**Hand-over note: tote robot, after the visit to the order-picking warehouse**

The customer moves plastic totes between picking stations and packing. Today people push them on trolleys. They want a driverless robot with two powered roller decks, one above the other, that takes and hands over totes by itself. We plan 500 robots a year.

**Fits what is there**
- Station rollers have their tops at 405 mm and 897 mm.
- Totes are 600 x 400 mm, up to 320 mm high and 50 kg, one on each deck. Stations accept them either way round.
- The robot may stand up to 10 mm off line at a station.

**Room**
- At most 700 mm wide, 950 mm long and, without totes, 1,150 mm high.
- It must turn round within a 1,150 mm circle.
- At most 260 kg empty, for the mezzanine.

**Work**
- At least 1.1 m/s with 100 kg on board.
- One tote handed over in 4 s once docked.
- 6 hours on a charge. It charges itself, from empty, in 1.5 hours.
- Dry, level concrete indoors, with lips up to 4 mm and joints up to 12 mm wide.

**People**
- Pickers walk in the same aisles. From full speed it must stop within 0.8 m.
- ISO 3691-4 for the vehicle, EN 619 for the conveyors.
- If power fails, the totes stay where they are. Staff must be able to push a dead robot aside.

**Money**
- Works cost under 12,000 euros.

**Who makes it**
We are a mid-sized vehicle builder. In house or nearby we have casting, machining, printing, sheet and tube work, welding, plastics and rubber moulding, routing, forging, coating and board assembly, plus the usual catalogue suppliers.

---

## What the brief turns into

I budget 220 kg for the robot, so 320 kg laden. I plan stops at 1.5 m/s²: 320 x 1.5 = 480 N at the floor. A tote then pushes with 50 x 1.5 = 75 N.

The awkward load is a castor at a lip. With 700 N on each drive wheel and the totes centred, a castor pair carries (320 x 9.81 - 1,400) / 2 = 870 N. Pushing a 60 mm wheel up 4 mm takes 870 x 15/26 = 500 N. Totes against the fingers lie 97 mm forward, and the castor wheels trail by 20 mm. Together that puts (981 x 97 + 1,740 x 20) / 516 = 252 N more on the front pair, which then takes 650 N.

## Choices that set the layout

| Question | Taken | Alternative, and why it loses |
|---|---|---|
| Tote direction | Lengthwise; 632 mm wide | Crosswise adds 200 mm: 832 against 700 |
| Steering | Two driven wheels amidships, four castors | A fixed axle on the rear castor line and a steered front wheel sweep 2 x √(316² + 673²) = 1,490 mm |
| Wheel mounting | Sprung | Rigid wheels lift 2 mm when the front castors climb a 4 mm lip, and lose their grip |
| Deck drive | One motor roller, belts to ten free rollers | A motor in every roller means 22 motors instead of 2, against the cost aim |
| Tote stop | Swinging finger | A blade lifting 60 mm needs about 120 mm of height; roller top to deck foot is 103 |
| Battery | Lithium iron phosphate, 12 kg | Lead, half discharged at 35 Wh/kg, needs 62 kg for 1,080 Wh: 270 kg in all |

Totes enter and leave at the front. A fixed bar closes the rear, so each deck needs only one finger.

## Keeping the drive wheels down

Each wheel unit slides on two 16 mm rods, from 10 mm down to 5 mm up. Two springs of 4 mm wire, at about 11.9 N/mm, are squeezed from 69 to 43 mm: 2 x 309 N, plus about 80 N of unit weight, gives about 700 N. The castors take the payload, so grip hardly changes with load.

At a friction of 0.6 the two wheels pull 840 N, against 650 at the lip. Traction tilts the unit by 420 N x 0.088 m = 37 N m, and the wheel's overhang by 700 N x 0.028 m = 20 N m. On each rod two ball bushes, 44 mm apart, stand 2,400 x 0.044 = 105.6 N m.

At rest, the outer wheel bearing carries 700 x 41/29 = 990 N, which is light for a 6005. These bearings alone locate the axle; the reducer's hollow shaft floats on the key.

## Torque at each axis

| Axis | Needed | Available |
|---|---|---|
| Wheel | 480 x 0.08 / 2 = 19 N m in a stop; 26 briefly at the lip | 23 N m, peak 68. Grip limits it to 34; the reducer is rated 40 |
| Rollers | (20 N rolling + 25 N to accelerate) x 0.025 = 1.1 N m | 1.5 N m; the brake holds 3.5 / 0.025 = 140 N |
| Finger | About 0.1 N m for its own weight | 0.5 N m; the clutch slips at 1.1 |

The finger's worm locks without power. A sideways knock of about 9 N at the tip slips the clutch, so a harder one can't overload the worm.

## Carrying a tall box on a low chassis

Posts at the chassis corners would collide with the castors and trap the covers. Four 30 mm posts and a drum in the middle carry the box instead. Covers slide out beneath it, and eight M10 bolts release it. Box tubes are 2.5 mm thick; the 1.5 mm skins carry none of the decks' weight.

The lane between the guides is 436 mm for a 400 mm tote. That leaves 18 mm a side, more than the 10 mm docking error, and the guides flare at the mouth. Belts run under the right guide behind a comb. Plates stand 2.5 mm from the end rollers' tubes, which keeps those nips under 5 mm.

## Pieces and processes at 500 a year

| Pieces | Material | Process, and what it asks |
|---|---|---|
| Floor: 10 mm plate, ribs, rims | S235 | Laser, saw, weld; post and rod seats milled afterwards in one set-up, so the rods stand parallel |
| Box frame | S235 tube | Sawn, drilled, welded; straight cuts |
| Rails, brackets | S235, DC01 | Laser and bend; no press tools |
| Walls, fascias, hatch | DC01, 1.5 mm | Laser and bend |
| Bridges, wheel hubs | 6061-T6 | Milled; turned and milled |
| Axles; rods | C45; hardened shafting | Turned; faced and tapped |
| Fingers and their hubs | 42CrMo4 | Laser; turned and milled |
| Treads | TPU | Moulded into the hub's groove and keyways |
| Bands, panels, covers, arches | ABS | Injection moulded: draft, round inside corners |
| Bumpers, flap | EPDM | Compression moulded |
| Tote guides | HDPE | Sawn, notched, drilled |

Bought: servos, reducers, castors, rollers, belts, gearmotors, scanners, safety controller, drives, battery and converters.

## Leads that must move or unplug

Servo leads hang free from the sprung units before they are tied down. Three leads rise through 80 mm holes in the pedestal to a coupler in the left wall, where the box unplugs. Deck electronics sit behind a magnetic hatch on that side.

## Stopping among people

A laser scanner at each end watches the way ahead. From 1.26 m/s, braking takes 1.26² / (2 x 1.5) = 0.53 m, and about 0.1 m passes before it starts. Bumper switches guard the creep into a station at 0.1 m/s.

## Building and servicing

Weld and mill the floor; fit castors, rods and drive units built aside; then electronics, battery, chassis ends and bumpers. Add bands, pedestal, covers and arches, then the box frame. The lower deck slides in from the end, and its belts and guides follow; the upper deck drops in complete. Walls and hatch come last.

The main switch and a service socket lie behind a rubber flap in front. The socket charges a flat battery, or opens the wheel brakes from a hand-held 24 V supply. For other work, slacken a wheel arch's screws and pull it off, undo that side's cover screws, lift the covers 6 mm and slide them out.

## Check against the brief

The model below doesn't yet contain what the bumper and the fingers may need, as listed under the weak spots; both hold up its release.

| Target | Verdict |
|---|---|
| Roller tops 405 and 897 mm | Met |
| Tote 320 mm high | Met: lower opening 357 |
| 50 kg on each deck | At least seven free rollers x 35 = 245 kg; the loaded frame is to be tested |
| 10 mm off line | Met: 18 a side |
| 700 x 950 x 1,150 mm | Met: 632 x 850 x 1,006, with low beacons instead of a mast |
| 1,150 mm turning circle | Met: 1,023 over the box corners |
| 260 kg | 220 by budget; to be weighed |
| 1.1 m/s with 100 kg | 1.26 by gearing; laden run to be tested |
| Handover in 4 s | About 3.6 by sum: 730 mm at 0.417 m/s, ramps of 0.5 m/s² and two finger moves; to be tested |
| 6 h | 1,229 Wh / 180 W = 6.8 h; the 180 W is to be tested |
| Charge in 1.5 h | 24 Ah / 30 A = 0.8 h plus taper; to be tested |
| Lips 4 mm, joints 12 mm | Enough force by sum; a castor wheel sinks 30 - √(30² - 6²) = 0.6 mm into a joint; floor friction to be tested |
| Stop in 0.8 m | 0.63 by sum; to be tested |
| Both standards | To be assessed |
| Totes held without power | 140 N against 113, as the wheels' spring brakes stop a robot with one tote at 608 N / 270 kg = 2.25 m/s²; belt grip to be tested |
| Dead robot pushed aside | Brakes open; pushing force to be tested |
| 12,000 euros | Not costed; bought prices and shop hours must be added up before release. Served by two motor rollers, shared rails and arches, and cut sheet |

Weak spots, of which I accept all but the last two:
- A square 10 mm sill stops the robot: over 970 N needed even with the totes centred, 840 available.
- Taking out the battery means removing the front covers, band, stop button, end bracket and straps.
- Nine ABS moulds are a lot for 500 robots a year, and the bands' thick ledges may show sink marks.
- Long sheets need their edges brushed by hand.
- The bumper's over-travel is estimated at 8.3 mm, against 6.3 needed. It guards people's legs, so force and travel must be measured on a moulded bumper: too little travel asks for a slower creep and longer docking, too much force for softer rubber that still closes the switch.
- A tote that reaches a finger unslowed brings 4.3 J; that blow is still to be tested. A broken finger could drop 50 kg from the upper deck, so if finger, hub or the M6 screw that joins them yields in the test, all three must be made stronger.

design.py (build123d, millimetres) builds the pieces and their assembly, and ends with product, the parts list, where each made piece names the folder of its shop programs. Its other words: bodies: what moves as one, the first standing still; joins: how the copies of a body hold; joints: a tree, each at 0 in the pose drawn; stops: copies that meet at the end of a range; couples: gears, screws, belts and cables; rolls: how it runs on the floor; springs: their two ends; cables: drawn only; order: each copy with the way it comes from, and how far; show: about six seconds of the product at work; along: threaded on before the wire is fixed; carries: the load of its use; yearly: how many are made in a year; spec: the ratings, loads, sizes and flows of such a product; drives: what moves each axis; tools: tool points with their payload. Part 1 of 5:

FILE: design.py
"""Two-tier roller conveyor mobile robot. x: wheel axis, y: travel (stop fingers at +y), z: up."""

import math
from functools import cache

from build123d import *


UP, DOWN, RIGHT, LEFT, FORE, AFT = (0, 0, 1), (0, 0, -1), (1, 0, 0), (-1, 0, 0), (0, 1, 0), (0, -1, 0)
LOW = (Align.CENTER, Align.CENTER, Align.MIN)
PITCH = {3: 0.5, 4: 0.7, 5: 0.8, 6: 1, 8: 1.25, 10: 1.5}  # ISO 261 coarse threads
CLEAR = {3: 3.4, 4: 4.5, 5: 5.5, 6: 6.6, 8: 9, 10: 11}  # ISO 273 clearance holes
CLINCH_HOLE = {3: 4.2, 4: 5.4, 5: 6.4, 6: 8.7}  # for self-clinching nuts, in sheet
RIVET_HOLE, RIVET_SINK, RIVET_HEAD = {4: 6.1, 5: 7.1, 6: 9.1}, 1.4, (13, 1.5)  # for rivet nuts in tube: countersunk, or M6 with a flat head
SINK = 2.24  # ISO 10642 head, in screw diameters

# Chassis in plan: straight sides, and ends that are one wide arc between two corners
HALF_W, END_Y, END_R, END_ANGLE, CORNER_R = 280, 408, 580, 22, 92
CLEARANCE, FLOOR_T = 25, 10
FLOOR_Z = CLEARANCE + FLOOR_T
RIM_T, RIM_TOP = 3, 50
EAR_X, EAR_Y, EAR_TOP = 208, 160, 68  # the rear rim rises round its corners
TAPE_HOLE_Z = 38  # lead of the bumper's switch
RIB, RIB_X, LONG_RIB, INNER_RIB_Y, OUTER_RIB_Y, OUTER_RIB = 20, 138, 680, 112, 150, 110
RIB_TOP = FLOOR_Z + RIB
STRAPS_Y, TRAY_PILLARS_Y = (205, 300), (-190, -300)
CAMERA_WINDOW = 80
WHEEL_NOTCH, REDUCER_NOTCH = (246, 78), (149, 56)  # from this x outward, to this y; 3 clear of the sprung reducer
FOOT_SEAT, ROD_PLAY, POST_PLAY = 3, 0.02, 0.2  # rods and posts stand in seats that are bored after welding

CASTOR_X, CASTOR_Y, CASTOR_H, CASTOR_D, CASTOR_W, CASTOR_TRAIL = 205, 258, 80, 60, 32, 20
CASTOR_PLATE, CASTOR_HOLES, CASTOR_WELL = 76, 60, 110
SEAT_T, SEAT_W, SEAT_L, SEAT_HOLES = 4, 80, 170, (48, 150)

# Drive wheels; lengths along the axle count from the robot's middle
WHEEL_D, TREAD_T, WHEEL_IN, WHEEL_OUT = 160, 7.5, 252, 290
AXLE_Z = WHEEL_D / 2
CAP_D, CAP_T, CAP_PCD, CAP_SCREWS, CAP_LINE_D = 150, 3, 126, 12, 123
CAP_DOT_D, CAP_DOTS_PCD = 2, 50
TREAD_GROOVE, TREAD_KEYS, TREAD_KEY_D, TREAD_KEY_FROM, TREAD_GRIP = (259, 271), 12, 8, 270, 2.5  # lock the tread to its hub, along and round the axle
WEB_IN, WEB_OUT, DISH_IN_D, DISH_OUT_D, HUB_PCD, HUB_SCREWS, LIGHTENING = 278, 284, 128, 112, 37, 6, (22, 82)
AXLE_END, AXLE_D, JOURNAL_D, AXLE_SHOULDER_D, AXLE_FLANGE_D, AXLE_FLANGE_X, PILOT_D = 153, 20, 25, 31, 48, 269, 20
AXLE_THREAD, CAP_THREAD, RETAINER_THREAD, CARRIER_THREAD = 18, 7, 8, 13  # depths
KEY_W, KEY_SEAT, KEY_L, KEY_X, KEY_DEPTH = 6, 5.97, 32, 186, 3.5  # DIN 6885 A, in a P9 seat
WHEEL_BEARING, BEARING_X = (25, 47, 12, 32), (224, 253)  # 6005: bore, outside, width, inner ring
BEARING_SEAT, END_PLAY = 46.98, 0.2  # N7; the outer rings' room between shoulder and retainer
JOURNAL_FROM, AXLE_CLIP = 220, (23.9, 1.3)  # groove for DIN 471 25. The 6005 pair alone locates the axle
BRIDGE_IN, BRIDGE_WEB, BOSS_X, BOSS_D, BRIDGE_LOW, BRIDGE_HIGH = 216, 246, 265, 62, -32, 44
LUG_HALF, LUG_TOP, SHOULDER_D, RETAINER_T, RETAINER_PCD = 24.5, 4, 41, 2, 55
REDUCER_W, REDUCER_D, REDUCER_PCD, REDUCER_PILOT, MOTOR_TILT, RATIO = 64, 88, 76, 50, 15, 20
REDUCER_X = BRIDGE_IN - REDUCER_W / 2
SERVO_FLANGE, SERVO_PILOT, SERVO_PCD, SERVO_SHAFT = 60, 50, 70, 14  # 60 mm servo flange
SERVO_AT, BRAKE_AT, ENCODER_AT, SERVO_END = 100, 185, 212, 230  # along the motor from the wheel axis

# Suspension
ROD_X, ROD_Y, ROD_D, ROD_L, DROOP, BUMP = 243, 112, 16, 100, 10, 5
ROD_TOP = FLOOR_Z + ROD_L
BALL_BUSH_D, BALL_BUSH_L = 26, 36
CARRIER_D, CARRIER_L, CARRIER_BORE, CARRIER_LAND = 32, 80, BALL_BUSH_D - 0.02, 22  # the bushes are pressed in from both ends, up to the land
CARRIER_FLANGE, CARRIER_SQUARE, CARRIER_FLANGE_T, CARRIER_PCD, CARRIER_SINK = 54, 42, 8, 43, (9, 5.1)
CARRIER_SEATS = {ROD_Y: CARRIER_D + 0.02, -ROD_Y: CARRIER_D + 0.6}  # one is a slip fit; the other carrier finds its place on its rod, and is then screwed tight
SPRING_D, SPRING_WIRE, SPRING_COILS, SPRING_FREE = 42, 4, 4, 69
SPRING_SEAT = AXLE_Z + LUG_TOP + CARRIER_FLANGE_T
SPRING_L = ROD_TOP - SPRING_SEAT
TOP_PLATE_T, PLATE_POST_X, PLATE_POST_Y, PLATE_POST_D, BUFFER_X, WHEEL_ROOM = 10, 185, -88, 20, 231, 67
PLATE_TOP = ROD_TOP + TOP_PLATE_T

# Chassis skin
SKIRT_Z, BAND_KNEE, BAND_TOP, BAND_WALL, BAND_DRAFT, BAND_CHAMFER = 51, 146, 157, 3.4, 1.6, 8
LEDGE_Z, LEDGE_T, LEDGE_INSET, LEDGE_X, COVER_INSET = 150, 3.5, 16, 244, 10.8
DECK_Z = LEDGE_Z + LEDGE_T
BAND_PILLARS = [(s * x, y) for s in (1, -1) for x, y in ((255, 185), (252, 300))]
FRONT_WINDOW, REAR_WINDOW = (96, 39, 116.5, 3), (82, 42, 122, 6)  # width, height, middle, corner
SCOOP, SCOOP_DEPTH, SCANNER_NOTCH = (253, 311, 76, 134), 1.2, 130  # a scoop runs round the corner from this x back to this y, between these heights
INSIDE_R, ROOT_R, POCKET_R, REBATE_R = 1.5, 1.2, 0.8, 0.5  # inside corners of the mouldings: between walls, at rims, tabs and wells, at pockets and bosses, round the top covers
SHUT_OFF = 3  # least lean of an edge along which a mould's halves meet
FACET_HALF, FACET_DEPTH = 200, 0.7  # in the bands' chamfer
PANEL_HALF, PANEL_TOP, PANEL_Y, PANEL_R, PANEL_DEPTH, PANEL_CHAMFER = 249, 124, 405, 720, 12, 8
DIP_TOP_X, DIP_LOW_X, FRONT_DIP_Z, REAR_DIP_Z, DIP_BEVEL = 97, 55, 86, 91, 7
STOP_POCKET = (-171, 90, 64, 50, 370, 16.2)  # x, z, width, height, floor, hole
KEY_POCKETS = [(x, z, 20.5, 20.5, y, 16.2) for x, y in ((158, 384), (184, 377)) for z in (76, 101)]
LAMP_POCKETS = [(x, 101, 12, 12, 393, 8.1) for x in (113, -113)]
SERVICE_RECESS, LABEL_RECESS = (155, 88, 90, 54, 8), (0, 64, 84, 17, 0.8)  # in front and behind: x, z, width, height, depth
SERVICE_OPENING, SERVICE_WALL = (80, 44), 2.5  # behind a rubber flap
FLAP_T, FLAP_GAP, FLAP_GRIP, FLAP_RIB, FLAP_BARB = 2, 0.5, (5, 30, 3), (60, 2.5, 6), 0.7  # grip and ribs: their lengths along x, along z and out of the flap
POCKET_T = 2
PANEL_BOSSES = [(x, z) for x in (95, -95) for z in (62, 80)]
COVER_T, HUMP_TOP, HUMP_HALF, HUMP_Y, HUMP_R = 3, 191, 268, 335, 60
PROW = [(212, -40), (205, 215), (65, HUMP_Y)]
ARCH_R, ARCH_LIP_R, ARCH_GAP_R, ARCH_KNEE_X, ARCH_X = 105, 100, 86, 270, 292
ARCH_SEAM = (1.8, 1)  # width and depth, at the crown
ARCH_SCREW_X, ARCH_SCREW_Y, ARCH_TAB_T = 253, 73, 2.5
ARCH_RELIEF = (1.5, 79, 82)  # depth, and least and greatest radius; inside the lip, for the tread at the top of its travel
COVER_HOLE_D, WELL_D, WELL_Z = 330, 13, 185
FRONT_WELLS = [(x, y) for y in STRAPS_Y for x in (112, -112)]  # all lie outside the pedestal
REAR_WELLS = [(s * x, y) for x, y in ((180, 160), (45, 308)) for s in (1, -1)]
BUMPER_HALF, BUMPER_Y, BUMPER_FROM, BUMPER_RIBS = 287, 425, 248, 3
TAPE_T, TAPE_W, TAPE_Z, TAPE_GAP, TAPE_FROM = 3, 10, 35, 0.4, 262  # the switch runs round both corners
# The bumper is a hollow channel. A rib closes the switch, and then folds with the thin top and bottom: 8.3 more at under 150 N on a leg, against 6.3 to stop from 0.1 m/s
BUMPER_WALL, BUMPER_SKIN, BUMPER_GROOVE, PRESSER_T, LIP_GAP = 3, 1.5, 1.5, 2, (29.5, 41)  # its two lips lie on the rim, below and above this gap
STUDS_X, STUD_Z, STUD_D, STUD_HEAD, STUD_HOLE = (-200, -125, -45, 45, 125, 200), 44, 5, 9.5, 7  # moulded on, and pulled through the rim
SCANNER_X, SCANNER_Y, SCANNER_W, SCANNER_HOLES, SCANNER_TOP = -100, 356, 46, 17, 195
SCANNER_Z, SCANNER_SEAT = 125, 32  # underside

# Chassis fittings
BRACKET_HALF, BRACKET_FOOT, BRACKET_Y, SHELF_Y, SHELF_Z, BRACKET_SCREWS = 123, 323, 382, 330, 95, ((62, 348), (-62, 348))
BRACKET_DOWELS, BRACKET_DOWEL_L, DOWEL_HOLE, DOWEL_SLOT = ((100, 348), (-100, 348)), 16, 8.02, (11, 8.1)  # a hole and a slot bring scanner and charge socket back to their places
SERVICE_X, SERVICE_Y, SERVICE_FOOT, SERVICE_TOP, SERVICE_T, SERVICE_SCREWS = (127, 199), 347, 368, 116, 3, ((163, 359), (187, 359))
SWITCH_AT, SWITCH_CASE, SWITCH_BOSS, SWITCH_HOLES, SWITCH_STUDS, SWITCH_BOOT = (163, 103), (63.5, 47, 19), (37, 15), 52.4, 49, 16  # single-pole breaker, lying flat
INLET_AT, INLET_D, INLET_L = (142, 78), 20, 22
STAY_X, STAY_FOOT, STAY_TOP, STAY_T, STAY_SCREWS = (-184, -140), 345, 106, 3, ((-176, 353), (-148, 353))
SCREEN_FIXINGS, SCREEN_HOLES = ((30, 72), (-30, 72)), ((35, REAR_WINDOW[2]), (-35, REAR_WINDOW[2]))
BATTERY_W, BATTERY_L, BATTERY_H, BATTERY_Y, STRAP_W, PAD_L, PAD_T = 250, 199, 141, 222.5, 30, 180, 3
PORT_X, PORT_Y, PORT_Z, SIGNAL_Z = 136, (234, 282), 150, 108  # the battery's plugs lie along its sides, clear of the pedestal
CHARGE_LEAD, PILOT_LEAD = (76, 368, 119), (62, 385, 131)  # where they leave their plugs, at the charge socket's side
STRAP_TOP = FLOOR_Z + BATTERY_H + PAD_T + 3
TRAY_Z, TRAY_Y, TRAY_HALF, WING_HALF, WING_Y = 100, (-319, -125), 148, 244, -148
TIE_HOLE, TRAY_TIES = 4.8, [(s * x, y) for s in (1, -1) for x, y in ((20, -131), (75, -131), (140, -135), (142, -245), (95, -312), (232, -160))]  # for push-in cable ties
TRAY_TOP = TRAY_Z + 2
SERVO_DRIVE, SERVO_DRIVE_AT = (70, 120, 39), ((88, -220), (-88, -220))  # width, length, height; places
DISTRIBUTOR, DISTRIBUTOR_AT = (72, 44, 54), (0, -165)
CONTACTOR, CONTACTORS_AT = (56, 44, 54), ((48, -68), (0, 68))  # for the decks; for charging
SMALL_CONVERTER, SMALL_CONVERTER_AT = (70, 76, 32), (0, -262)
COMPUTER, COMPUTER_AT = (116, 130, 45), (-66, -212)
RADIO, RADIO_AT = (40, 90, 26), (-218, -255)  # in a rear corner, with only plastic round it
SAFETY, SAFETY_AT = (84, 90, 45), (200, -255)
STOP_BOARD, STOP_BOARD_AT, BOARD_T, BOARD_LIFT, BOARD_MARGIN, BOARD_CORNER = (110, 150), (67, -212), 1.6, 8, 5, 3
PEG_HOLE, PEG_SETBACK = 3, 4.6
TWIN_PEGS = {name: aside for aside, names in ((2.35, ("trunk", "left drive", "right drive", "distributor", "link", "left beacon", "right beacon")), (3.85, ("front scanner", "rear scanner"))) for name in names}
UPRIGHT_SOCKETS = {"inputs": (-2, -6), "outputs": (-2, 22), "left brake": (-24, 48), "right brake": (-12, 48), "rescue": (3, 48), "release": (-10, -42)}  # on the stop board
CAMERA_W, CAMERA_H, CAMERA_TOP, CAMERA_HOLES, CAMERA_SPAN, CAMERA_FEET = 64, 48, 108, 20, 48, 64
CAMERA_LEAD, SCANNER_LEAD = (-17, -40, 90), (-33, 0, 10)
EAR = 6  # from a module's case to its fixing holes

# Pedestal
POST_X, POST_Y, POST_D = 105, 78, 30
MOUNT_Z, MOUNT_T, MOUNT_D, TONGUE_W, TONGUE_Y = 199, 8, 450, 200, 290
DRUM_D, DRUM_T, ADAPTER_D, ADAPTER_T, TRUNK_HOLE = 392, 3, 410, 10, 80
ADAPTER_BOLTS_X, DOWEL_X = (-140, -60, 60, 140), 100

# Box
BOX_IN, BOX_OUT, BOX_END, BOX_Z, BOX_TOP, BOX_R, SKIN = 248, 316, 415, 242, 982, 25, 1.5
WALL_SCREW_X, WALL_SCREWS_Z, CAP_SCREW_X, CAP_SKIRT = 276, (296, 874), 280, 935
HATCH_L, HATCH_H, HATCH_Z, HATCH_GAP = 428, 307, 638.5, 3
HATCH_MAGNETS = [(y, z) for y in (-202, 202) for z in (-120, 0, 120)]
HATCH_PINS = [(y, -141) for y in (-120, 120)]
PRY_SLOTS, PRY_SLOT = [(y, HATCH_H / 2 - 5) for y in (-160, 160)], (40, 14)  # a blade goes through the seam here, and levers the hatch off
STOP_X, STOP_Y, DOME_X, DOME_Y, DOME_D, DOME_H, DOME_RING = 268, 386, 284, 347, 48, 24, (1.5, 3)
TUBE, TUBE_WIDE, TUBE_WALL, TUBE_R, FRAME_IN, UPRIGHT_TOP = 30, 40, 2.5, 3, 250, 915
WALL_GAP, RETURN_Y = RIVET_HEAD[1], BOX_END - SKIN  # each wall is screwed hard onto the heads of four rivet nuts
WALL_FLANGE, WALL_RELIEF = 25, (1.5, 4)  # stiffens the lower edge
COUPLER, COUPLER_AT, COUPLER_POST, COUPLER_POST_X = (72, 36, 26), (55, 366), (6, 16), -256  # the box's three leads unplug here, in the left wall; y, z
FRAME_OUT, FRAME_X, FRAME_END = FRAME_IN + TUBE_WIDE, FRAME_IN + TUBE_WIDE / 2, RETURN_Y - WALL_GAP
UPRIGHT_Y, SIDE_TUBE_HALF = FRAME_END - TUBE / 2, FRAME_END - TUBE
ADAPTER_TOP = BOX_Z + TUBE
LOWER_FASCIA, UPPER_FASCIA, FASCIA_SCREW_X, FASCIA_LIP, FASCIA_FOOT = (BOX_Z, 371), (762.5, 889), 230, 8.5, 22
LOWER_SCREW_Z, FRONT_SCREW_Z, REAR_SCREW_Z = 288, 806, 842
LINK_WINDOW, RANGE_WINDOW, EYE_WINDOW = (93, 306, 50, 48, 4), (0, 268, 28, 12, 1.5), (0, 287, 76, 21, 10)  # x, z, width, height, corner
SENSOR_DEPTH = 17.5
LINER_T, LINER_HALF, LINER_SCREW_X, LINER_SCREWS_Y = 1, 400, 264, (-300, 0, 300)
PANEL_WEB_X, CONTROL_HALF, CONTROL_SCREW_Y = 257, 215, 150
BIG_CONVERTER, BIG_CONVERTER_AT = (97, 159, 38), (105, 690)  # places are y, z
ROLLER_CARD, ROLLER_CARDS_AT = (50, 100, 25), ((110, 530), (110, 595))
DECK_BOARD, DECK_BOARD_AT = (150, 110), (-105, 620)

# Roller decks; heights count from the roller axes
DECKS_Z = (380, 872)
ROLLERS, ROLLER_PITCH, ROLLER_D, ROLLER_WALL = 11, 73, 50, 1.5
ROLLERS_Y = [(k - ROLLERS // 2) * ROLLER_PITCH for k in range(ROLLERS)]
TUBE_FROM, TUBE_TO, ROLLER_END = -226, 204, 239
HEAD_D, BELT_W, BELT_T, BELT_TRACKS = 43, 7, 2.2, (222, 230.5)  # both belts run under the guide
SHAFT_D, SHAFT_HEX, SHAFT_OUT, STUB_FLATS, STUB_OUT, SHAFT_PLAY = 16, 11, 247, 10, 248, 0.3  # sprung 11 hexagon shafts; the motor roller's M12 stubs
RAIL_X, RAIL_T, RAIL_HALF, RAIL_LOW, RAIL_HIGH, RAIL_FLANGE_X = 240, 3, 405, -78, 76, 188
RAIL_OUT = RAIL_X + RAIL_T
ROLLER_PLAY = 0.5  # between a free roller and each rail
DECK_BOLT_X, CROSS_OUTER_Y, CROSS_INNER_Y = 200, 3.5 * ROLLER_PITCH, 1.5 * ROLLER_PITCH  # between rollers
GROMMET_Y, GROMMET_Z = 185, -52
MEMBERS_Y, MEMBER_W, MEMBER_H, MEMBER_HALF, MEMBER_HOLES = (-358, 0, 358), 64, 12, 236, (210, 15)
GUIDE_X, GUIDE_H, GUIDE_REAR, GUIDE_FLARE, GUIDE_SCREWS_Y, GUIDE_PILOT = 218, 47, -378, 60, (-340, -110, 110, 340), (3.2, 14)
GUIDE_Z, GUIDE_LOW = RAIL_HIGH - GUIDE_H / 2, RAIL_HIGH - GUIDE_H
BARRIER_Y, BARRIER_Z, BARRIER_L, BARRIER_NOTCH = 3.5 * ROLLER_PITCH, 35, 24, (30, 13, 5)  # length, height and corner of its notch in the guide
BAR_Y, BAR_LOW, BAR_HIGH, BAR_RETURN, BAR_SCREW_Y, BAR_SCREWS_Z = -408, 18, 67, 29, 389, (37, 57)
BAR_T, BEAM_T = 5, 6
# Guards close each drawing-in nip to under 5, as EN 619 asks
NIP_GAP, END_ROLLER_Y, HEAD_FROM, HEAD_RIM_D = 2.5, ROLLERS_Y[-1], TUBE_TO + 5, HEAD_D + 3
GUARD_T, GUARD_LOW, GUARD_TOPS, GUARD_FLANGE, GUARD_LEG = 3, -27, (-7, 10), 17.5, 24  # across each end of a deck, about as high as its fascia
GUARD_Y = END_ROLLER_Y + ROLLER_D / 2 + NIP_GAP + GUARD_T
GUARD_TAB, GUARD_TAB_Z, GUARD_SCREW_Y, GUARD_SCREWS_Z = 24, (-56, -28), 379, (-35, -49)
COMB_T, COMB_R, COMB_X, COMB_Z, COMB_NECK, COMB_TOP = 2, 1, GUIDE_X + 0.5, (-28, GUIDE_LOW - 1), 12, 66  # its teeth stand between the rollers, in front of the belts
FILLER_T = 3  # along the rear bar's foot
SIDE_TUBES_Z = (BOX_Z, 445, DECKS_Z[1] + RAIL_LOW - TUBE)  # undersides

# Stop fingers; heights count from the pivot
PIVOT_Z, FINGER_Y, FINGER_T, FINGER_W, FINGER_L, FINGER_HOLES_Z = -50, 397, 8, 28, 123, (55, 101)
HEEL_L, HEEL_W, EYE_D, HUB_D, HUB_FLATS, HUB_COLLAR_D, HUB_FROM = 46, 16, 36, 13.96, 10, 28, 364
BLOCK_X, BLOCK_Y, BLOCK_Z, BLOCK_SCREWS_X = (-72, 42), (357, 390), (RAIL_LOW + RAIL_T + BEAM_T - PIVOT_Z, 21), (-50, 34)
FINGER_BUSH, CLIP_ROOM_D, FINGER_BUFFER = (14, 16, 20), 22, (21.5, 15)
# A knock of 10 N at the tip folds the finger through a slip clutch, at 1.1 N m of the worm's 1.5
CLUTCH_D, CLUTCH_HUB_D, CLUTCH_Y, SET_SCREWS_Y, SET_SCREW_L = 26, 18, (324.5, 335, 356.5), (329.5, 351), 6
STUB_D, STUB_FROM, STUB_FLAT, STUB_FLAT_L = 7.98, 344, 3.5, 12  # the hub's end in the clutch
MOTOR_PILLAR, MOTOR_PILLARS, MOTOR_PLATE_T, MOTOR_PLATE_RIM = (3, 5.5, 35, 6), [(x, z) for x in (37, -21) for z in (15.5, -15.5)], 2, 5
GEARBOX_Y = BLOCK_Y[0] - MOTOR_PILLAR[2] - MOTOR_PLATE_T
# The "up" sensor lies 7 behind the blade, out of its 3 range, and sees only a screw's head on the heel; the "down" sensor sees the blade
FINGER_SENSORS_X, FINGER_SENSORS_Y, FINGER_SENSOR_L = (-38, -62), (FINGER_Y - 7, FINGER_Y - 2), 45
GEARBOX_HOLES = [(x, z) for x in (25, -8) for z in (9, -9)]  # 46 x 32 worm gearbox
BLOCK_MID, BUSH_Y = sum(BLOCK_Y) / 2, BLOCK_Y[1] - FINGER_BUSH[2]


# ---- Features that many pieces share


def at(point, way=UP, x=None):
    """A place whose z points that way."""
    return Plane(point, x_dir=x, z_dir=way).location


def grid(x, y, z=0):
    return [(sx * x, sy * y, z) for sx in (1, -1) for sy in (1, -1)]


def ring(d, count, start=0):
    return [(d / 2 * math.cos(a := math.radians(start + 360 * k / count)), d / 2 * math.sin(a)) for k in range(count)]


def section(*points):
    """Half section of a round piece, as radius and height."""
    with BuildSketch(Plane.XZ) as half:
        Polygon(*points)
    return half.sketch


@cache
def turned(*points):
    with BuildPart() as shape:
        revolve(section(*points), Axis.Z)
    return shape.part


def holes(points, way, d, depth, sink=0):
    """Holes that enter a face which looks that way, with a 90 degree countersink if asked."""
    mouth = ((sink / 2, 0), (d / 2, (d - sink) / 2)) if sink else ((d / 2, 0),)
    tool = turned((0, 0), *mouth, (d / 2, -depth), (0, -depth))
    with Locations(*[at(p, way) for p in points]):
        add(tool, mode=Mode.SUBTRACT)


def tapped(points, way, m, depth):
    """Blind threads, drilled three pitches deeper."""
    core, floor = (m - PITCH[m]) / 2, -depth - 3 * PITCH[m]
    tool = turned((0, 0), (m / 2, 0), (m / 2, -depth), (core, -depth), (core, floor), (0, floor - 0.6 * core))
    with Locations(*[at(p, way) for p in points]):
        add(tool, mode=Mode.SUBTRACT)


def rod(d, start, length, way=UP, mode=Mode.ADD):
    with Locations(at(start, way)):
        Cylinder(d / 2, length, align=LOW, mode=mode)


def block(x, y, z, mode=Mode.ADD):
    with Locations((sum(x) / 2, sum(y) / 2, sum(z) / 2)):
        Box(abs(x[1] - x[0]), abs(y[1] - y[0]), abs(z[1] - z[0]), mode=mode)


def folded(plane, points, t, r):
    """Section of bent sheet: the points run along one face, the metal lies to their left; r is the inside radius."""
    face = [Vector(p) for p in points]
    normals = [(b - a).normalized().rotate(Axis.Z, 90) for a, b in zip(face, face[1:])]
    back = [face[0] + normals[0] * t, *(p + (m + n) * (t / (1 + m.dot(n))) for p, m, n in zip(face[1:], normals, normals[1:])), face[-1] + normals[-1] * t]
    with BuildSketch(plane) as strip:
        Polygon(*face, *back[::-1])
        for k in range(1, len(face) - 1):
            inner, outer = (back[k], face[k]) if normals[k - 1].cross(normals[k]).Z > 0 else (face[k], back[k])
            fillet(strip.vertices().sort_by_distance(outer)[0], r + t)
            fillet(strip.vertices().sort_by_distance(inner)[0], r)
    return strip.sketch


def facing(y):
    """The upright plane at y that looks toward -y; its axes are x and z."""
    return Plane.XZ.offset(-y)


def rounded(plane, u, v, w, h, r):
    with BuildSketch(plane) as shape:
        with Locations((u, v)):
            if w == h == 2 * r:
                Circle(r)
            elif h == 2 * r:
                SlotOverall(w, h)
            else:
                RectangleRounded(w, h, r)
    return shape.sketch


def module_holes(size, centre=(0, 0), across=False):
    """The two fixing holes of a bought module."""
    reach = size[1] / 2 + EAR
    return [(centre[0] + s * reach * across, centre[1] + s * reach * (not across)) for s in (1, -1)]


def board_holes(size, centre=(0, 0)):
    return [(centre[0] + x, centre[1] + y) for x, y, _ in grid(size[0] / 2 - BOARD_MARGIN, size[1] / 2 - BOARD_MARGIN)]


def plan(inset, z, half_w=HALF_W, end_y=END_Y, back=0):
    """One half of the chassis in plan, drawn inset from its outline."""
    sin, cos = math.sin(math.radians(END_ANGLE)), math.cos(math.radians(END_ANGLE))
    flat = (half_w - END_R * sin - CORNER_R * (1 - sin)) / cos
    arc_end = Vector((END_R - inset) * sin, end_y - END_R + (END_R - inset) * cos)
    flat_end = arc_end + Vector(cos, -sin) * flat
    side = Vector(half_w - inset, flat_end.Y - (CORNER_R - inset) * cos)
    other = lambda p: Vector(-p.X, p.Y)
    with BuildSketch(Plane.XY.offset(z)) as half:
        with BuildLine():
            ThreePointArc(arc_end, (0, end_y - inset), other(arc_end))
            Line(other(arc_end), other(flat_end))
            RadiusArc(other(flat_end), other(side), inset - CORNER_R)
            Polyline(other(side), (-side.X, back), (side.X, back), side)
            RadiusArc(side, flat_end, inset - CORNER_R)
            Line(flat_end, arc_end)
        make_face()
    return half.sketch


# ---- Floor weldment

CASTORS = [(x, y) for x, y, _ in grid(CASTOR_X, CASTOR_Y)]
SEAT_SCREWS = [(cx + x, cy + y) for cx, cy in CASTORS for x, y, _ in grid(SEAT_HOLES[0] / 2, SEAT_HOLES[1] / 2)]
RODS = [(x, y) for x, y, _ in grid(ROD_X, ROD_Y)]
PLATE_POSTS = [(s * PLATE_POST_X, PLATE_POST_Y) for s in (1, -1)]
POSTS = [(x, y) for x, y, _ in grid(POST_X, POST_Y)]
ALL_BAND_PILLARS = [(s * x, s * y) for s in (1, -1) for x, y in BAND_PILLARS]
ALL_BRACKET_SCREWS, ALL_BRACKET_DOWELS, ALL_STAY_SCREWS = ([(s * x, s * y) for s in (1, -1) for x, y in points] for points in (BRACKET_SCREWS, BRACKET_DOWELS, STAY_SCREWS))
FLOOR_MODULE_SCREWS = [*[p for place in SERVO_DRIVE_AT for p in module_holes(SERVO_DRIVE, place)], *module_holes(DISTRIBUTOR, DISTRIBUTOR_AT), *module_holes(SMALL_CONVERTER, SMALL_CONVERTER_AT), *[p for place in CONTACTORS_AT for p in module_holes(CONTACTOR, place, True)]]
FOOT_SEATS = ((RODS, ROD_D + ROD_PLAY), (PLATE_POSTS, PLATE_POST_D + POST_PLAY), (POSTS, POST_D + POST_PLAY))
CAMERA_FOOT_SCREWS = [(CAMERA_FEET, 0), (-CAMERA_FEET, 0)]


def level(points, z):
    return [(x, y, z) for x, y in points]


def make_floor_plate():
    with BuildPart() as plate:
        extrude(plan(RIM_T, CLEARANCE), amount=FLOOR_T, dir=UP)
        mirror(about=Plane.XZ)
        with BuildSketch(Plane.XY.offset(CLEARANCE)):
            RectangleRounded(CAMERA_WINDOW, CAMERA_WINDOW, 8)
            for x, y in (WHEEL_NOTCH, REDUCER_NOTCH):
                with Locations((x + 100, 0), (-x - 100, 0)):
                    RectangleRounded(200, 2 * y, 8)
            with Locations(*CASTORS):
                Circle(CASTOR_WELL / 2)
        extrude(amount=FLOOR_T, mode=Mode.SUBTRACT)
        for points, m in ((RODS + PLATE_POSTS, 8), (POSTS, 10)):
            holes(level(points, CLEARANCE), DOWN, CLEAR[m], FLOOR_T, SINK * m)
        for points, d in FOOT_SEATS:
            holes(level(points, FLOOR_Z), UP, d, FOOT_SEAT)
        holes(level(SEAT_SCREWS, FLOOR_Z), UP, 6, FLOOR_T)
        holes(level([*ALL_BRACKET_SCREWS, *ALL_STAY_SCREWS, *SERVICE_SCREWS], FLOOR_Z), UP, 5, FLOOR_T)
        holes(level(ALL_BRACKET_DOWELS, FLOOR_Z), UP, 8, FLOOR_T)  # H7
        holes(level(ALL_BAND_PILLARS + FLOOR_MODULE_SCREWS + CAMERA_FOOT_SCREWS, FLOOR_Z), UP, 4, FLOOR_T)
    return plate.part


def rib(length, threads=()):
    with BuildPart() as bar:
        Box(RIB, length, RIB, align=LOW)
        if threads:
            holes([(0, y, RIB) for y in threads], UP, 5, RIB)
    return bar.part


def make_long_rib():
    return rib(LONG_RIB, STRAPS_Y + TRAY_PILLARS_Y)


def make_inner_rib():
    return rib(2 * RIB_X - RIB)


def make_outer_rib():
    return rib(OUTER_RIB)


def ear_zone(gap=0):
    """Where the rear rim stands higher: round each corner, cut square to the strip."""
    lean = EAR_X / math.sqrt(END_R**2 - EAR_X**2)
    with BuildSketch() as zone:
        Polygon((400, EAR_Y - gap), (400, 500), (lean * (500 - END_Y + END_R) - gap, 500), (lean * (EAR_Y - gap - END_Y + END_R) - gap, EAR_Y - gap))
        mirror(about=Plane.YZ)
    return zone.sketch


def rim(ears):
    with BuildPart() as strip:
        if ears:
            extrude(ear_zone(), amount=EAR_TOP, dir=UP)
        block((-400, 400), (0, 500), (0, RIM_TOP))
        extrude(plan(0, CLEARANCE), amount=EAR_TOP, dir=UP, mode=Mode.INTERSECT)
        extrude(plan(RIM_T, CLEARANCE, back=-1), amount=EAR_TOP, dir=UP, mode=Mode.SUBTRACT)
        rod(2 * ARCH_GAP_R, (-400, 0, AXLE_Z - DROOP), 800, RIGHT, Mode.SUBTRACT)  # 6 clear of the hanging wheel
        holes([(0, END_Y + 1, TAPE_HOLE_Z)], FORE, 5.5, 10)
        for x in STUDS_X:
            out = Vector(x, math.sqrt((END_R - RIM_T / 2) ** 2 - x**2)).normalized()
            holes([Vector(0, END_Y - END_R, STUD_Z) + out * (END_R + 1)], out, STUD_HOLE, 10)
    return strip.part


def make_front_rim():
    return rim(False)


def make_rear_rim():
    return rim(True)


def make_castor_seat():
    foot, leg, top = SEAT_L / 2, CASTOR_WELL / 2, CASTOR_H - FLOOR_Z
    with BuildPart() as seat:
        extrude(folded(Plane.YZ, [(-foot, 0), (-leg, 0), (-leg, top), (leg, top), (leg, 0), (foot, 0)], SEAT_T, SEAT_T), amount=SEAT_W / 2, both=True)
        holes(grid(SEAT_HOLES[0] / 2, SEAT_HOLES[1] / 2, SEAT_T), UP, CLEAR[6], SEAT_T)
        holes(grid(CASTOR_HOLES / 2, CASTOR_HOLES / 2, top + SEAT_T), UP, CLINCH_HOLE[6], SEAT_T)
    return seat.part


# ---- Suspension and drive wheels


def pillar(d, length, m, ends=2):
    """A round bar with a thread in its top, or in both ends."""
    with BuildPart() as bar:
        Cylinder(d / 2, length, align=LOW)
        chamfer(bar.edges().filter_by(GeomType.CIRCLE), 0.5)
        tapped([(0, 0, length)], UP, m, 2.5 * m)
        if ends == 2:
            tapped([(0, 0, 0)], DOWN, m, 2.5 * m)
    return bar.part


def make_guide_rod():
    return pillar(ROD_D, ROD_L + FOOT_SEAT, 8)


def make_plate_post():
    return pillar(PLATE_POST_D, ROD_L + FOOT_SEAT, 8)


def make_pedestal_post():
    return pillar(POST_D, MOUNT_Z - FLOOR_Z + FOOT_SEAT, 10)


def make_top_plate():
    out, end, inner = ROD_X + 22, ROD_Y + 22, BRIDGE_IN + 2
    with BuildPart() as plate:
        with BuildSketch() as outline:
            Polygon((out, -end), (out, -WHEEL_ROOM), (BRIDGE_WEB, -WHEEL_ROOM), (BRIDGE_WEB, WHEEL_ROOM), (out, WHEEL_ROOM), (out, end), (inner, end), (inner, -20), (PLATE_POST_X - 16, PLATE_POST_Y + 12), (PLATE_POST_X - 16, PLATE_POST_Y - 14), (inner, -end))
            fillet(outline.vertices(), 6)
        extrude(amount=TOP_PLATE_T / 2, both=True)
        holes(level([(ROD_X, ROD_Y), (ROD_X, -ROD_Y), PLATE_POSTS[0]], TOP_PLATE_T / 2), UP, CLEAR[8], TOP_PLATE_T)
        holes([(ARCH_SCREW_X, s * ARCH_SCREW_Y, TOP_PLATE_T / 2) for s in (1, -1)], UP, 4, TOP_PLATE_T)
    return plate.part


def sleeve(bore, d, length):
    with BuildPart() as tube:
        Cylinder(d / 2, length, align=LOW)
        Cylinder(bore / 2, length, align=LOW, mode=Mode.SUBTRACT)
    return tube.part


def make_spring():
    return sleeve(SPRING_D - 2 * SPRING_WIRE, SPRING_D, SPRING_L)


BRIDGE_END, BRIDGE_OUT, BRIDGE_CROWN, BRIDGE_FILLET, PILOT_RECESS = ROD_Y + LUG_HALF, ROD_X + LUG_HALF, 36, 12, (REDUCER_PILOT + 0.4, 2.5)  # the axle centres the reducer
BRIDGE_SIDE = [(BRIDGE_END, BRIDGE_LOW), (BRIDGE_END, LUG_TOP), (ROD_Y - LUG_HALF - 6, LUG_TOP), (BRIDGE_CROWN, BRIDGE_HIGH), (-BRIDGE_CROWN, BRIDGE_HIGH), (LUG_HALF - ROD_Y + 6, LUG_TOP), (-BRIDGE_END, LUG_TOP), (-BRIDGE_END, BRIDGE_LOW)]
CARRIER_HOLES = ring(CARRIER_PCD, 4, 45)
CARRIER_SCREWS = [(ROD_X + x, s * ROD_Y + y) for s in (1, -1) for x, y in CARRIER_HOLES]
CARRIER_LOW, CARRIER_HIGH = (CARRIER_FLANGE_T - CARRIER_L) / 2, (CARRIER_FLANGE_T + CARRIER_L) / 2


def make_bush_carrier():
    with BuildPart() as carrier:
        rod(CARRIER_D, (0, 0, CARRIER_LOW), CARRIER_L)
        chamfer(carrier.edges().filter_by(GeomType.CIRCLE), 0.5)
        with BuildSketch():
            Circle(CARRIER_FLANGE / 2)
            Rectangle(CARRIER_SQUARE, CARRIER_SQUARE, mode=Mode.INTERSECT)
        extrude(amount=CARRIER_FLANGE_T)
        holes([(0, 0, CARRIER_HIGH)], UP, CARRIER_LAND, CARRIER_L)
        for z, way in ((CARRIER_HIGH, UP), (CARRIER_LOW, DOWN)):
            holes([(0, 0, z)], way, CARRIER_BORE, BALL_BUSH_L, CARRIER_BORE + 1)
        for d, depth in ((CLEAR[5], CARRIER_FLANGE_T), CARRIER_SINK):
            holes(level(CARRIER_HOLES, CARRIER_FLANGE_T), UP, d, depth)
    return carrier.part


def bridge_outline():
    with BuildSketch(Plane.YZ.offset(BRIDGE_IN)) as side:
        Polygon(*BRIDGE_SIDE)
        fillet([v for v in side.vertices() if abs(v.X) < ROD_Y], BRIDGE_FILLET)
    return side.sketch


def make_bridge():
    with BuildPart() as bridge:
        extrude(bridge_outline(), amount=BRIDGE_OUT - BRIDGE_IN, dir=RIGHT)
        block((BRIDGE_WEB, BRIDGE_OUT), (LUG_HALF - ROD_Y, ROD_Y - LUG_HALF), (BRIDGE_LOW, BRIDGE_HIGH), Mode.SUBTRACT)  # the wheel's room
        rod(BOSS_D, (BRIDGE_WEB, 0, 0), BOSS_X - BRIDGE_WEB, RIGHT)
        holes([(BOSS_X, 0, 0)], RIGHT, BEARING_SEAT, BOSS_X - BEARING_X[0] + END_PLAY, BEARING_SEAT + 1)
        holes([(BOSS_X, 0, 0)], RIGHT, SHOULDER_D, BOSS_X - BRIDGE_IN)
        holes([(BRIDGE_IN, 0, 0)], LEFT, *PILOT_RECESS)
        holes([(BRIDGE_WEB, y, z) for y, z in ring(REDUCER_PCD, 4, 45)], RIGHT, CLEAR[6], BRIDGE_WEB - BRIDGE_IN)
        tapped([(BOSS_X, y, z) for y, z in ring(RETAINER_PCD, 4)], RIGHT, 3, RETAINER_THREAD)
        for y, d in CARRIER_SEATS.items():
            holes([(ROD_X, y, LUG_TOP)], UP, d, LUG_TOP - BRIDGE_LOW, d + 1)
        tapped(level(CARRIER_SCREWS, LUG_TOP), UP, 5, CARRIER_THREAD)
    return bridge.part


def make_retainer():
    with BuildPart() as plate:
        Cylinder(BOSS_D / 2 + 1, RETAINER_T, align=LOW)
        holes([(0, 0, RETAINER_T)], UP, SHOULDER_D, RETAINER_T)
        holes(level(ring(RETAINER_PCD, 4), RETAINER_T), UP, CLEAR[3], RETAINER_T)
    return plate.part


SPACER_L, SPACER_BORE = BEARING_X[1] - BEARING_X[0] - WHEEL_BEARING[2], JOURNAL_D + 0.2


def make_bearing_spacer():
    return sleeve(SPACER_BORE, AXLE_SHOULDER_D, SPACER_L)


AXLE_STEPS = [(AXLE_D - 0.02, AXLE_END, JOURNAL_FROM), (JOURNAL_D + 0.007, JOURNAL_FROM, BOSS_X), (AXLE_SHOULDER_D, BOSS_X, AXLE_FLANGE_X), (AXLE_FLANGE_D, AXLE_FLANGE_X, WEB_IN), (PILOT_D - 0.04, WEB_IN, WEB_OUT - 1)]


def make_axle():
    with BuildPart() as axle:
        for d, start, end in AXLE_STEPS:
            rod(d, (0, 0, start), end - start)
        ends = (AXLE_END, JOURNAL_FROM, WEB_OUT - 1)
        chamfer([axle.edges().filter_by(GeomType.CIRCLE).filter_by_position(Axis.Z, z, z).sort_by(SortBy.RADIUS)[-1] for z in ends], 0.6)
        with Locations((0, 0, BEARING_X[0] - AXLE_CLIP[1])):
            add(sleeve(AXLE_CLIP[0], AXLE_SHOULDER_D, AXLE_CLIP[1]), mode=Mode.SUBTRACT)
        with BuildSketch(Plane.XZ.offset(KEY_DEPTH - AXLE_D / 2)):
            with Locations((0, KEY_X)):
                SlotOverall(KEY_L, KEY_SEAT, rotation=90)
        extrude(amount=-KEY_W, mode=Mode.SUBTRACT)
        tapped([(0, 0, AXLE_END)], DOWN, 8, AXLE_THREAD)  # centre hole; its thread draws the axle into the bearings
        holes(level(ring(HUB_PCD, HUB_SCREWS), WEB_IN), UP, 5, WEB_IN - AXLE_FLANGE_X)
    return axle.part


RIM_D = WHEEL_D - 2 * TREAD_T
TREAD_GROOVE_D, TREAD_KEY_PLACES = RIM_D - 2 * TREAD_GRIP - 1, ring(RIM_D - 2 * TREAD_GRIP + TREAD_KEY_D, TREAD_KEYS, 15)


def tread_seat():
    """The hub's outside: a ring groove and half-round keyways, which the tread fills."""
    with BuildPart() as seat:
        rod(RIM_D, (0, 0, WHEEL_IN), WHEEL_OUT - WHEEL_IN)
        with BuildSketch(Plane.XY.offset(TREAD_GROOVE[0])):
            Circle(WHEEL_D / 2)
            Circle(TREAD_GROOVE_D / 2, mode=Mode.SUBTRACT)
        extrude(amount=TREAD_GROOVE[1] - TREAD_GROOVE[0], mode=Mode.SUBTRACT)
        holes(level(TREAD_KEY_PLACES, WHEEL_OUT), UP, TREAD_KEY_D, WHEEL_OUT - TREAD_KEY_FROM)
    return seat.part


def make_wheel_hub():
    with BuildPart() as hub:
        add(tread_seat())
        holes([(0, 0, WHEEL_IN)], DOWN, DISH_IN_D, WEB_IN - WHEEL_IN)
        holes([(0, 0, WHEEL_OUT)], UP, DISH_OUT_D, WHEEL_OUT - WEB_OUT)
        holes([(0, 0, WEB_IN)], DOWN, PILOT_D, WEB_OUT - WEB_IN)
        holes(level(ring(HUB_PCD, HUB_SCREWS), WEB_OUT), UP, CLEAR[5], WEB_OUT - WEB_IN)
        holes(level(ring(LIGHTENING[1], HUB_SCREWS, 30), WEB_OUT), UP, LIGHTENING[0], WEB_OUT - WEB_IN)
        tapped(level(ring(CAP_PCD, CAP_SCREWS), WHEEL_OUT), UP, 3, CAP_THREAD)
    return hub.part


def make_tread():
    with BuildPart() as tread:
        rod(WHEEL_D, (0, 0, WHEEL_IN), WHEEL_OUT - WHEEL_IN)
        fillet(tread.edges().filter_by(GeomType.CIRCLE), 2)
        add(tread_seat(), mode=Mode.SUBTRACT)
    return tread.part


CAP_DOTS = [(0, 0), *ring(CAP_DOTS_PCD, 3, 80)]


def make_wheel_cap():
    with BuildPart() as cap:
        Cylinder(CAP_D / 2, CAP_T, align=LOW)
        holes(level(ring(CAP_PCD, CAP_SCREWS), CAP_T), UP, CLEAR[3], CAP_T, SINK * 3)
        with BuildSketch(Plane.XY.offset(CAP_T)):
            Circle(CAP_LINE_D / 2 + 0.15)
            Circle(CAP_LINE_D / 2 - 0.15, mode=Mode.SUBTRACT)
            with Locations(*CAP_DOTS):
                Circle(CAP_DOT_D / 2 + 0.15)
                Circle(CAP_DOT_D / 2 - 0.15, mode=Mode.SUBTRACT)
        extrude(amount=-0.3, mode=Mode.SUBTRACT)
    return cap.part


# ---- Chassis skin; the rear pieces are drawn like the front ones, and turned round


def arch(radius, x, low=SKIRT_Z):
    """The wheel arch's outline. Its legs lean out instead of following the wheel"""
    lean = math.radians(SHUT_OFF)
    y, z = radius * math.cos(lean), AXLE_Z + radius * math.sin(lean)
    foot = y + (z - low) * math.tan(lean)
    with BuildSketch(Plane.YZ.offset(x)) as outline:
        with BuildLine():
            ThreePointArc((y, z), (0, AXLE_Z + radius), (-y, z))
            Polyline((-y, z), (-foot, low), (foot, low), (y, z))
        make_face()
    return outline.sketch


def arch_cone(inset):
    with BuildPart() as cone:
        loft([arch(ARCH_R - inset, ARCH_KNEE_X), arch(ARCH_LIP_R - inset, ARCH_X - inset)], ruled=True)
    return cone.part


def arch_skin():
    width, depth = ARCH_SEAM
    with BuildPart() as seam:
        with BuildSketch(Plane.XY.offset(AXLE_Z + ARCH_GAP_R - 2)):
            Polygon((ARCH_KNEE_X, 0.25 - width / 2), (ARCH_X, -width / 2), (ARCH_X, width / 2), (ARCH_KNEE_X, width / 2 - 0.25))
        extrude(amount=ARCH_R - ARCH_GAP_R + 4)
        add(arch_cone(depth), mode=Mode.SUBTRACT)
    with BuildPart() as skin:
        add(arch_cone(0))
        add(seam.part, mode=Mode.SUBTRACT)
    return skin.part


def arch_tabs():
    tip = ARCH_SCREW_X - 6
    with BuildPart() as tabs:
        with BuildSketch(Plane.XZ):
            Polygon((tip, PLATE_TOP + 0.1), (ARCH_X, PLATE_TOP - 0.3), (ARCH_X, PLATE_TOP + ARCH_TAB_T + 0.3), (tip, PLATE_TOP + ARCH_TAB_T - 0.1))
        extrude(amount=ARCH_R, both=True)
        with BuildSketch():
            Polygon((tip, ARCH_SCREW_Y - 7), (ARCH_X - 2, ARCH_SCREW_Y - 12), (ARCH_X - 2, ARCH_SCREW_Y + 0.5), (ARCH_KNEE_X, ARCH_SCREW_Y + 6.5), (tip, ARCH_SCREW_Y + 6))
            with Locations((tip, ARCH_SCREW_Y)):
                SlotCenterToCenter(12, CLEAR[4], mode=Mode.SUBTRACT)
            mirror(about=Plane.XZ)
        extrude(amount=200, mode=Mode.INTERSECT)
    return tabs.part

def arch_room():
    depth, narrow, wide = ARCH_RELIEF
    with BuildPart() as room:
        loft([arch(ARCH_R - 3.6, ARCH_KNEE_X, 0), arch(ARCH_LIP_R - 2.4, ARCH_X - COVER_T, 0)], ruled=True)
        add(arch_tabs(), mode=Mode.SUBTRACT)
        roots = room.edges(Select.NEW).filter_by(lambda e: ARCH_KNEE_X + 1 < e.center().X < ARCH_X - COVER_T - 1)
        fillet(room.faces().sort_by(Axis.X)[-1].edges().sort_by(Axis.Z)[1:] + roots, ROOT_R)
        with Locations(at((ARCH_X - COVER_T, 0, ROD_TOP - CARRIER_HIGH - LUG_TOP), RIGHT)):  # on the wheel's axis when the carriers meet the top plate
            Cone(wide, narrow, depth, align=LOW)
    return room.part


def make_wheel_arch():
    with BuildPart() as trim:
        add(arch_skin())
        add(arch_room(), mode=Mode.SUBTRACT)
        extrude(arch(ARCH_GAP_R, 0, 40), amount=ARCH_X, dir=RIGHT, mode=Mode.SUBTRACT)
        add(arch_tabs())
    return trim.part


def flanks(half, foot):
    """Seen from the end: two sides that lean in by the draft."""
    with BuildSketch(Plane.XZ) as view:
        Polygon((-half, foot), (half, foot), (half, foot + COVER_T), (half - 0.6, foot + 43), (0.6 - half, foot + 43), (-half, foot + COVER_T))
    return view.sketch


def panel_face(y, dip_z, gap=0):
    """An end panel seen from the end; with a gap, the band's opening for it."""
    right = [(PANEL_HALF + 1.2 + gap, SKIRT_Z - 5 * gap), (PANEL_HALF + gap, PANEL_TOP + gap), (DIP_TOP_X - gap / 2, PANEL_TOP + gap), (DIP_LOW_X - gap / 2, dip_z + gap)]
    with BuildSketch(facing(y)) as face:
        Polygon(*right, *[(-x, z) for x, z in right[::-1]])
        fillet([v for v in face.vertices() if v.Y > dip_z - 1], 6)
    return face.sketch


def edges_at(body, *heights):
    """The level edges of a body at these heights, but for those along its back."""
    return body.edges().filter_by(lambda e: e.center().Y > 0 and any(all(abs((e @ u).Z - z) < 0.01 for u in (0, 0.5, 1)) for z in heights))


def band_loft(inset):
    with BuildPart() as body:
        loft([plan(inset, SKIRT_Z), plan(inset + BAND_DRAFT, BAND_KNEE), plan(inset + BAND_CHAMFER, BAND_TOP)], ruled=True)
    return body.part


def band_facet():
    with BuildPart() as facet:
        block((-FACET_HALF, FACET_HALF), (HUMP_Y, 450), (BAND_KNEE + 1, BAND_TOP))
        add(band_loft(FACET_DEPTH), mode=Mode.SUBTRACT)
    return facet.part


@cache
def band_skin(front):
    with BuildPart() as rebate:  # the top cover lies in here
        extrude(plan(COVER_INSET - 0.6, DECK_Z, back=-1), amount=10, dir=UP)
        fillet(edges_at(rebate, DECK_Z), REBATE_R)
    with BuildPart() as skin:
        add(band_loft(0))
        add(rebate.part, mode=Mode.SUBTRACT)
        holes(level(BAND_PILLARS, DECK_Z), UP, CLEAR[4], LEDGE_T, SINK * 4)
        add(band_facet(), mode=Mode.SUBTRACT)
        if not front:
            block((-SCANNER_NOTCH / 2, SCANNER_NOTCH / 2), (HUMP_Y, 450), (DECK_Z, 170), Mode.SUBTRACT)
    return skin.part


@cache
def band_room():
    with BuildPart() as room:
        loft([plan(BAND_WALL, SKIRT_Z, back=-1), plan(BAND_WALL + BAND_DRAFT, BAND_KNEE - 1, back=-1), plan(BAND_CHAMFER, LEDGE_Z, back=-1)], ruled=True)
        fillet(edges_at(room, BAND_KNEE - 1, LEDGE_Z), INSIDE_R)
    return room.part


def band_cuts(front):
    """What a band leaves free along its lower edge: the wheel arches, and behind, the rim's raised corners."""
    with BuildPart() as cuts:
        extrude(arch(ARCH_R + 0.8, 0, 40), amount=400, both=True)
        if not front:
            with BuildSketch(Plane.YZ):
                Polygon((EAR_Y - 3.5 - (EAR_TOP + 1 - 40) * math.tan(math.radians(SHUT_OFF)), 40), (500, 40), (500, EAR_TOP + 1), (EAR_Y - 3.5, EAR_TOP + 1))
            extrude(amount=400, both=True)
    return cuts.part


def band(front):
    width, height, middle, corner = FRONT_WINDOW if front else REAR_WINDOW
    dip_z = FRONT_DIP_Z if front else REAR_DIP_Z
    with BuildPart() as opening:
        extrude(plan(LEDGE_INSET, LEDGE_Z - 1, back=-1), amount=10, dir=UP)
        block((-LEDGE_X, LEDGE_X), (-1, 450), (0, 200), Mode.INTERSECT)
        with Locations(*[(s * ARCH_SCREW_X, ARCH_SCREW_Y, LEDGE_Z - 1) for s in (1, -1)]):  # for the wheel arches' screws
            Cone(5.6, 5.4, 6, align=LOW)
        if front:  # room for the scanner
            extrude(rounded(Plane.XY.offset(LEDGE_Z - 1), SCANNER_X, SCANNER_Y, SCANNER_W + 5, SCANNER_W + 5, 6.5), amount=5, dir=UP)
    with BuildPart() as scoops:
        x, y, low, high = SCOOP
        for s in (1, -1):
            extrude(rounded(facing(280), s * (x + 25), (low + high) / 2, 50, high - low, 5), amount=100, dir=FORE)
        extrude(rounded(Plane.YZ, y + 50, (low + high) / 2, 100, high - low, 8), amount=HALF_W, both=True, mode=Mode.INTERSECT)
        add(band_loft(SCOOP_DEPTH), mode=Mode.SUBTRACT)
    with BuildPart() as bevel:
        with BuildSketch(facing(370)):
            Polygon((-DIP_TOP_X, PANEL_TOP + DIP_BEVEL), (-DIP_TOP_X - 12, PANEL_TOP - 2), (-DIP_LOW_X, dip_z - 9), (DIP_LOW_X, dip_z - 9), (DIP_TOP_X + 12, PANEL_TOP - 2), (DIP_TOP_X, PANEL_TOP + DIP_BEVEL), (DIP_TOP_X - 4, PANEL_TOP + DIP_BEVEL), (DIP_LOW_X - 3, dip_z + 4), (3 - DIP_LOW_X, dip_z + 4), (4 - DIP_TOP_X, PANEL_TOP + DIP_BEVEL))
        extrude(amount=60, dir=FORE)
        add(band_loft(SCOOP_DEPTH), mode=Mode.SUBTRACT)
    with BuildPart() as shell:
        add(band_skin(front))
        for cut in (band_room(), opening.part, scoops.part, bevel.part, band_cuts(front)):
            add(cut, mode=Mode.SUBTRACT)
        extrude(panel_face(320, dip_z, 0.6), amount=100, dir=FORE, mode=Mode.SUBTRACT)
        extrude(rounded(facing(395), 0, middle, width, height, corner), amount=20, dir=FORE, mode=Mode.SUBTRACT)
    return shell.part


def make_front_band():
    return band(True)


def make_rear_band():
    return band(False)


def panel_plan(depth, bevelled=True):
    """What lies more than this depth behind an end panel's face, in plan."""
    with BuildSketch() as region:
        with Locations((0, PANEL_Y - PANEL_R)):
            Circle(PANEL_R - depth)
        if bevelled:
            knee = PANEL_HALF - PANEL_CHAMFER
            reach = knee + PANEL_Y - PANEL_R + math.sqrt(PANEL_R**2 - knee**2) - 1.4 * depth
            Polygon((-400, 0), (400, 0), (400, reach - 400), (0, reach), (-400, reach - 400), mode=Mode.INTERSECT)
    return region.sketch


def panel_pockets(front):
    return [STOP_POCKET] if front else [STOP_POCKET, *KEY_POCKETS, *LAMP_POCKETS]


def panel_pocket(x, z, w, h, floor):
    with BuildPart() as pocket:
        extrude(rounded(facing(floor), x, z, w, h, h / 2), amount=32, dir=FORE, taper=-1.5)
        fillet(pocket.faces().sort_by(Axis.Y)[0].edges(), POCKET_R)
    return pocket.part


def label_recess():
    x, z, w, h, depth = LABEL_RECESS
    with BuildPart() as pocket:
        extrude(rounded(facing(350), x, z, w, h, 5), amount=60, dir=FORE, taper=-1)
        extrude(panel_plan(depth, False), amount=200, mode=Mode.SUBTRACT)
    return pocket.part


def service_floor():
    """The flat floor of the front panel's recess; its z looks outward, and its y up."""
    x, z, _, _, depth = SERVICE_RECESS
    out = Vector(x, math.sqrt((PANEL_R - depth) ** 2 - x**2))
    return Plane(out + (0, PANEL_Y - PANEL_R, z), x_dir=Vector(UP).cross(out), z_dir=out)


def service_recess(grow):
    x, z, w, h, _ = SERVICE_RECESS
    with BuildPart() as pocket:
        extrude(rounded(facing(350), x, z, w + 2 * grow, h + 2 * grow, 5 + grow), amount=60, dir=FORE, taper=-1)
        split(bisect_by=service_floor().offset(-grow))
        fillet(pocket.faces().sort_by(Axis(service_floor().origin, service_floor().z_dir))[0].edges(), POCKET_R)
    return pocket.part


@cache
def panel_skin(front):
    with BuildPart() as skin:
        extrude(panel_face(335, FRONT_DIP_Z if front else REAR_DIP_Z), amount=75, dir=FORE, taper=0.7)
        extrude(panel_plan(0), amount=200, mode=Mode.INTERSECT)
        for x, z, w, h, floor, _ in panel_pockets(front):
            add(panel_pocket(x, z, w, h, floor), mode=Mode.SUBTRACT)
        add(service_recess(0) if front else label_recess(), mode=Mode.SUBTRACT)
        if not front:
            for notch in ear_notches(0):
                extrude(notch, amount=75, dir=FORE, taper=-0.7, mode=Mode.SUBTRACT)
    return skin.part


def ear_notches(grow):
    return [rounded(facing(335), s * (EAR_X + 44), EAR_TOP - 19.5, 100 + 2 * grow, 40 + 2 * grow, 2 + grow) for s in (1, -1)]


def panel(front):
    rib_t = 2.5
    stop_pocket, *small_pockets = [panel_pocket(x, z, w + 2 * rib_t, h + 2 * rib_t, floor - POCKET_T) for x, z, w, h, floor, _ in panel_pockets(front)]
    with BuildPart() as room:
        extrude(offset(panel_face(335, FRONT_DIP_Z if front else REAR_DIP_Z), -rib_t, mode=Mode.PRIVATE), amount=75, dir=FORE, taper=0.7)
        extrude(panel_plan(COVER_T), amount=200, mode=Mode.INTERSECT)
        if not front:
            for notch in ear_notches(rib_t):
                extrude(notch, amount=75, dir=FORE, taper=-0.7, mode=Mode.SUBTRACT)
        fillet(room.faces().filter_by(lambda f: f.normal_at().Y > 0.5).edges(), ROOT_R)
        extrude(panel_plan(PANEL_DEPTH, False), amount=200)
        add(stop_pocket, mode=Mode.SUBTRACT)
        if front:
            add(service_recess(SERVICE_WALL), mode=Mode.SUBTRACT)
        for x, z in PANEL_BOSSES:
            extrude(rounded(facing(BRACKET_Y), x, z, 7, 7, 3.5), amount=20, dir=FORE, taper=-1, mode=Mode.SUBTRACT)
        fillet(room.faces().sort_by(Axis.Y)[-1].inner_wires().edges(), POCKET_R)
        for pocket in small_pockets:
            add(pocket, mode=Mode.SUBTRACT)
    with BuildPart() as shell:
        add(panel_skin(front))
        add(room.part, mode=Mode.SUBTRACT)
        for x, z, _, _, floor, d in panel_pockets(front):
            holes([(x, floor, z)], FORE, d, POCKET_T)
        if front:
            extrude(rounded(facing(350), *SERVICE_RECESS[:2], *SERVICE_OPENING, 3), amount=60, dir=FORE, mode=Mode.SUBTRACT)
        for x, z in PANEL_BOSSES:
            extrude(rounded(facing(BRACKET_Y), x, z, 2.8, 2.8, 1.4), amount=13, dir=FORE, taper=0.5, mode=Mode.SUBTRACT)
    return shell.part


def make_front_panel():
    return panel(True)


def make_rear_panel():
    return panel(False)


def make_service_flap():
    """Lies in the front panel's recess, and pulls off by its grip. Two barbed ribs hold it in the opening"""
    (_, _, w, h, _), (length, t, depth), edge = SERVICE_RECESS, FLAP_RIB, SERVICE_OPENING[1] / 2
    with BuildPart() as flap:
        with BuildSketch(Plane.YZ):
            Polygon((edge - t, 0), (edge - t, -depth), (edge - 1, -depth), (edge + FLAP_BARB, -SERVICE_WALL - 0.7), (edge + FLAP_BARB, -SERVICE_WALL), (edge, -SERVICE_WALL), (edge, 0))
        extrude(amount=length / 2, both=True)
        mirror(about=Plane.XZ)
        extrude(rounded(Plane.XY, 0, 0, w - 2 * FLAP_GAP, h - 2 * FLAP_GAP, 5), amount=FLAP_T)
        extrude(rounded(Plane.XY.offset(FLAP_T), 2 * FLAP_GRIP[0] - w / 2, 0, *FLAP_GRIP[:2], 2), amount=FLAP_GRIP[2])
    return flap.part


def hump(front, inset, z):
    """The raised part of a top cover in plan: full width in front, a prow behind."""
    with BuildSketch(Plane.XY.offset(z)) as outline:
        if front:
            RectangleRounded(2 * (HUMP_HALF - inset), 2 * (HUMP_Y - inset), HUMP_R - inset)
        else:
            Polygon(*PROW, *[(-x, y) for x, y in PROW[::-1]])
            offset(amount=-inset - 0.1, kind=Kind.INTERSECTION)
            fillet(outline.vertices(), 18 - inset)
    return outline.sketch


def hump_rows(front):
    """Inset and height of the hump's foot, knee and top."""
    return ((0, DECK_Z + 1), (3, 183), (11, HUMP_TOP)) if front else ((0, DECK_Z + 1), (2, 187), (6, HUMP_TOP))


def cover_wells(front, side):
    return [(x, y) for x, y in (FRONT_WELLS if front else REAR_WELLS) if side * (x - SCANNER_X * front) > 0]
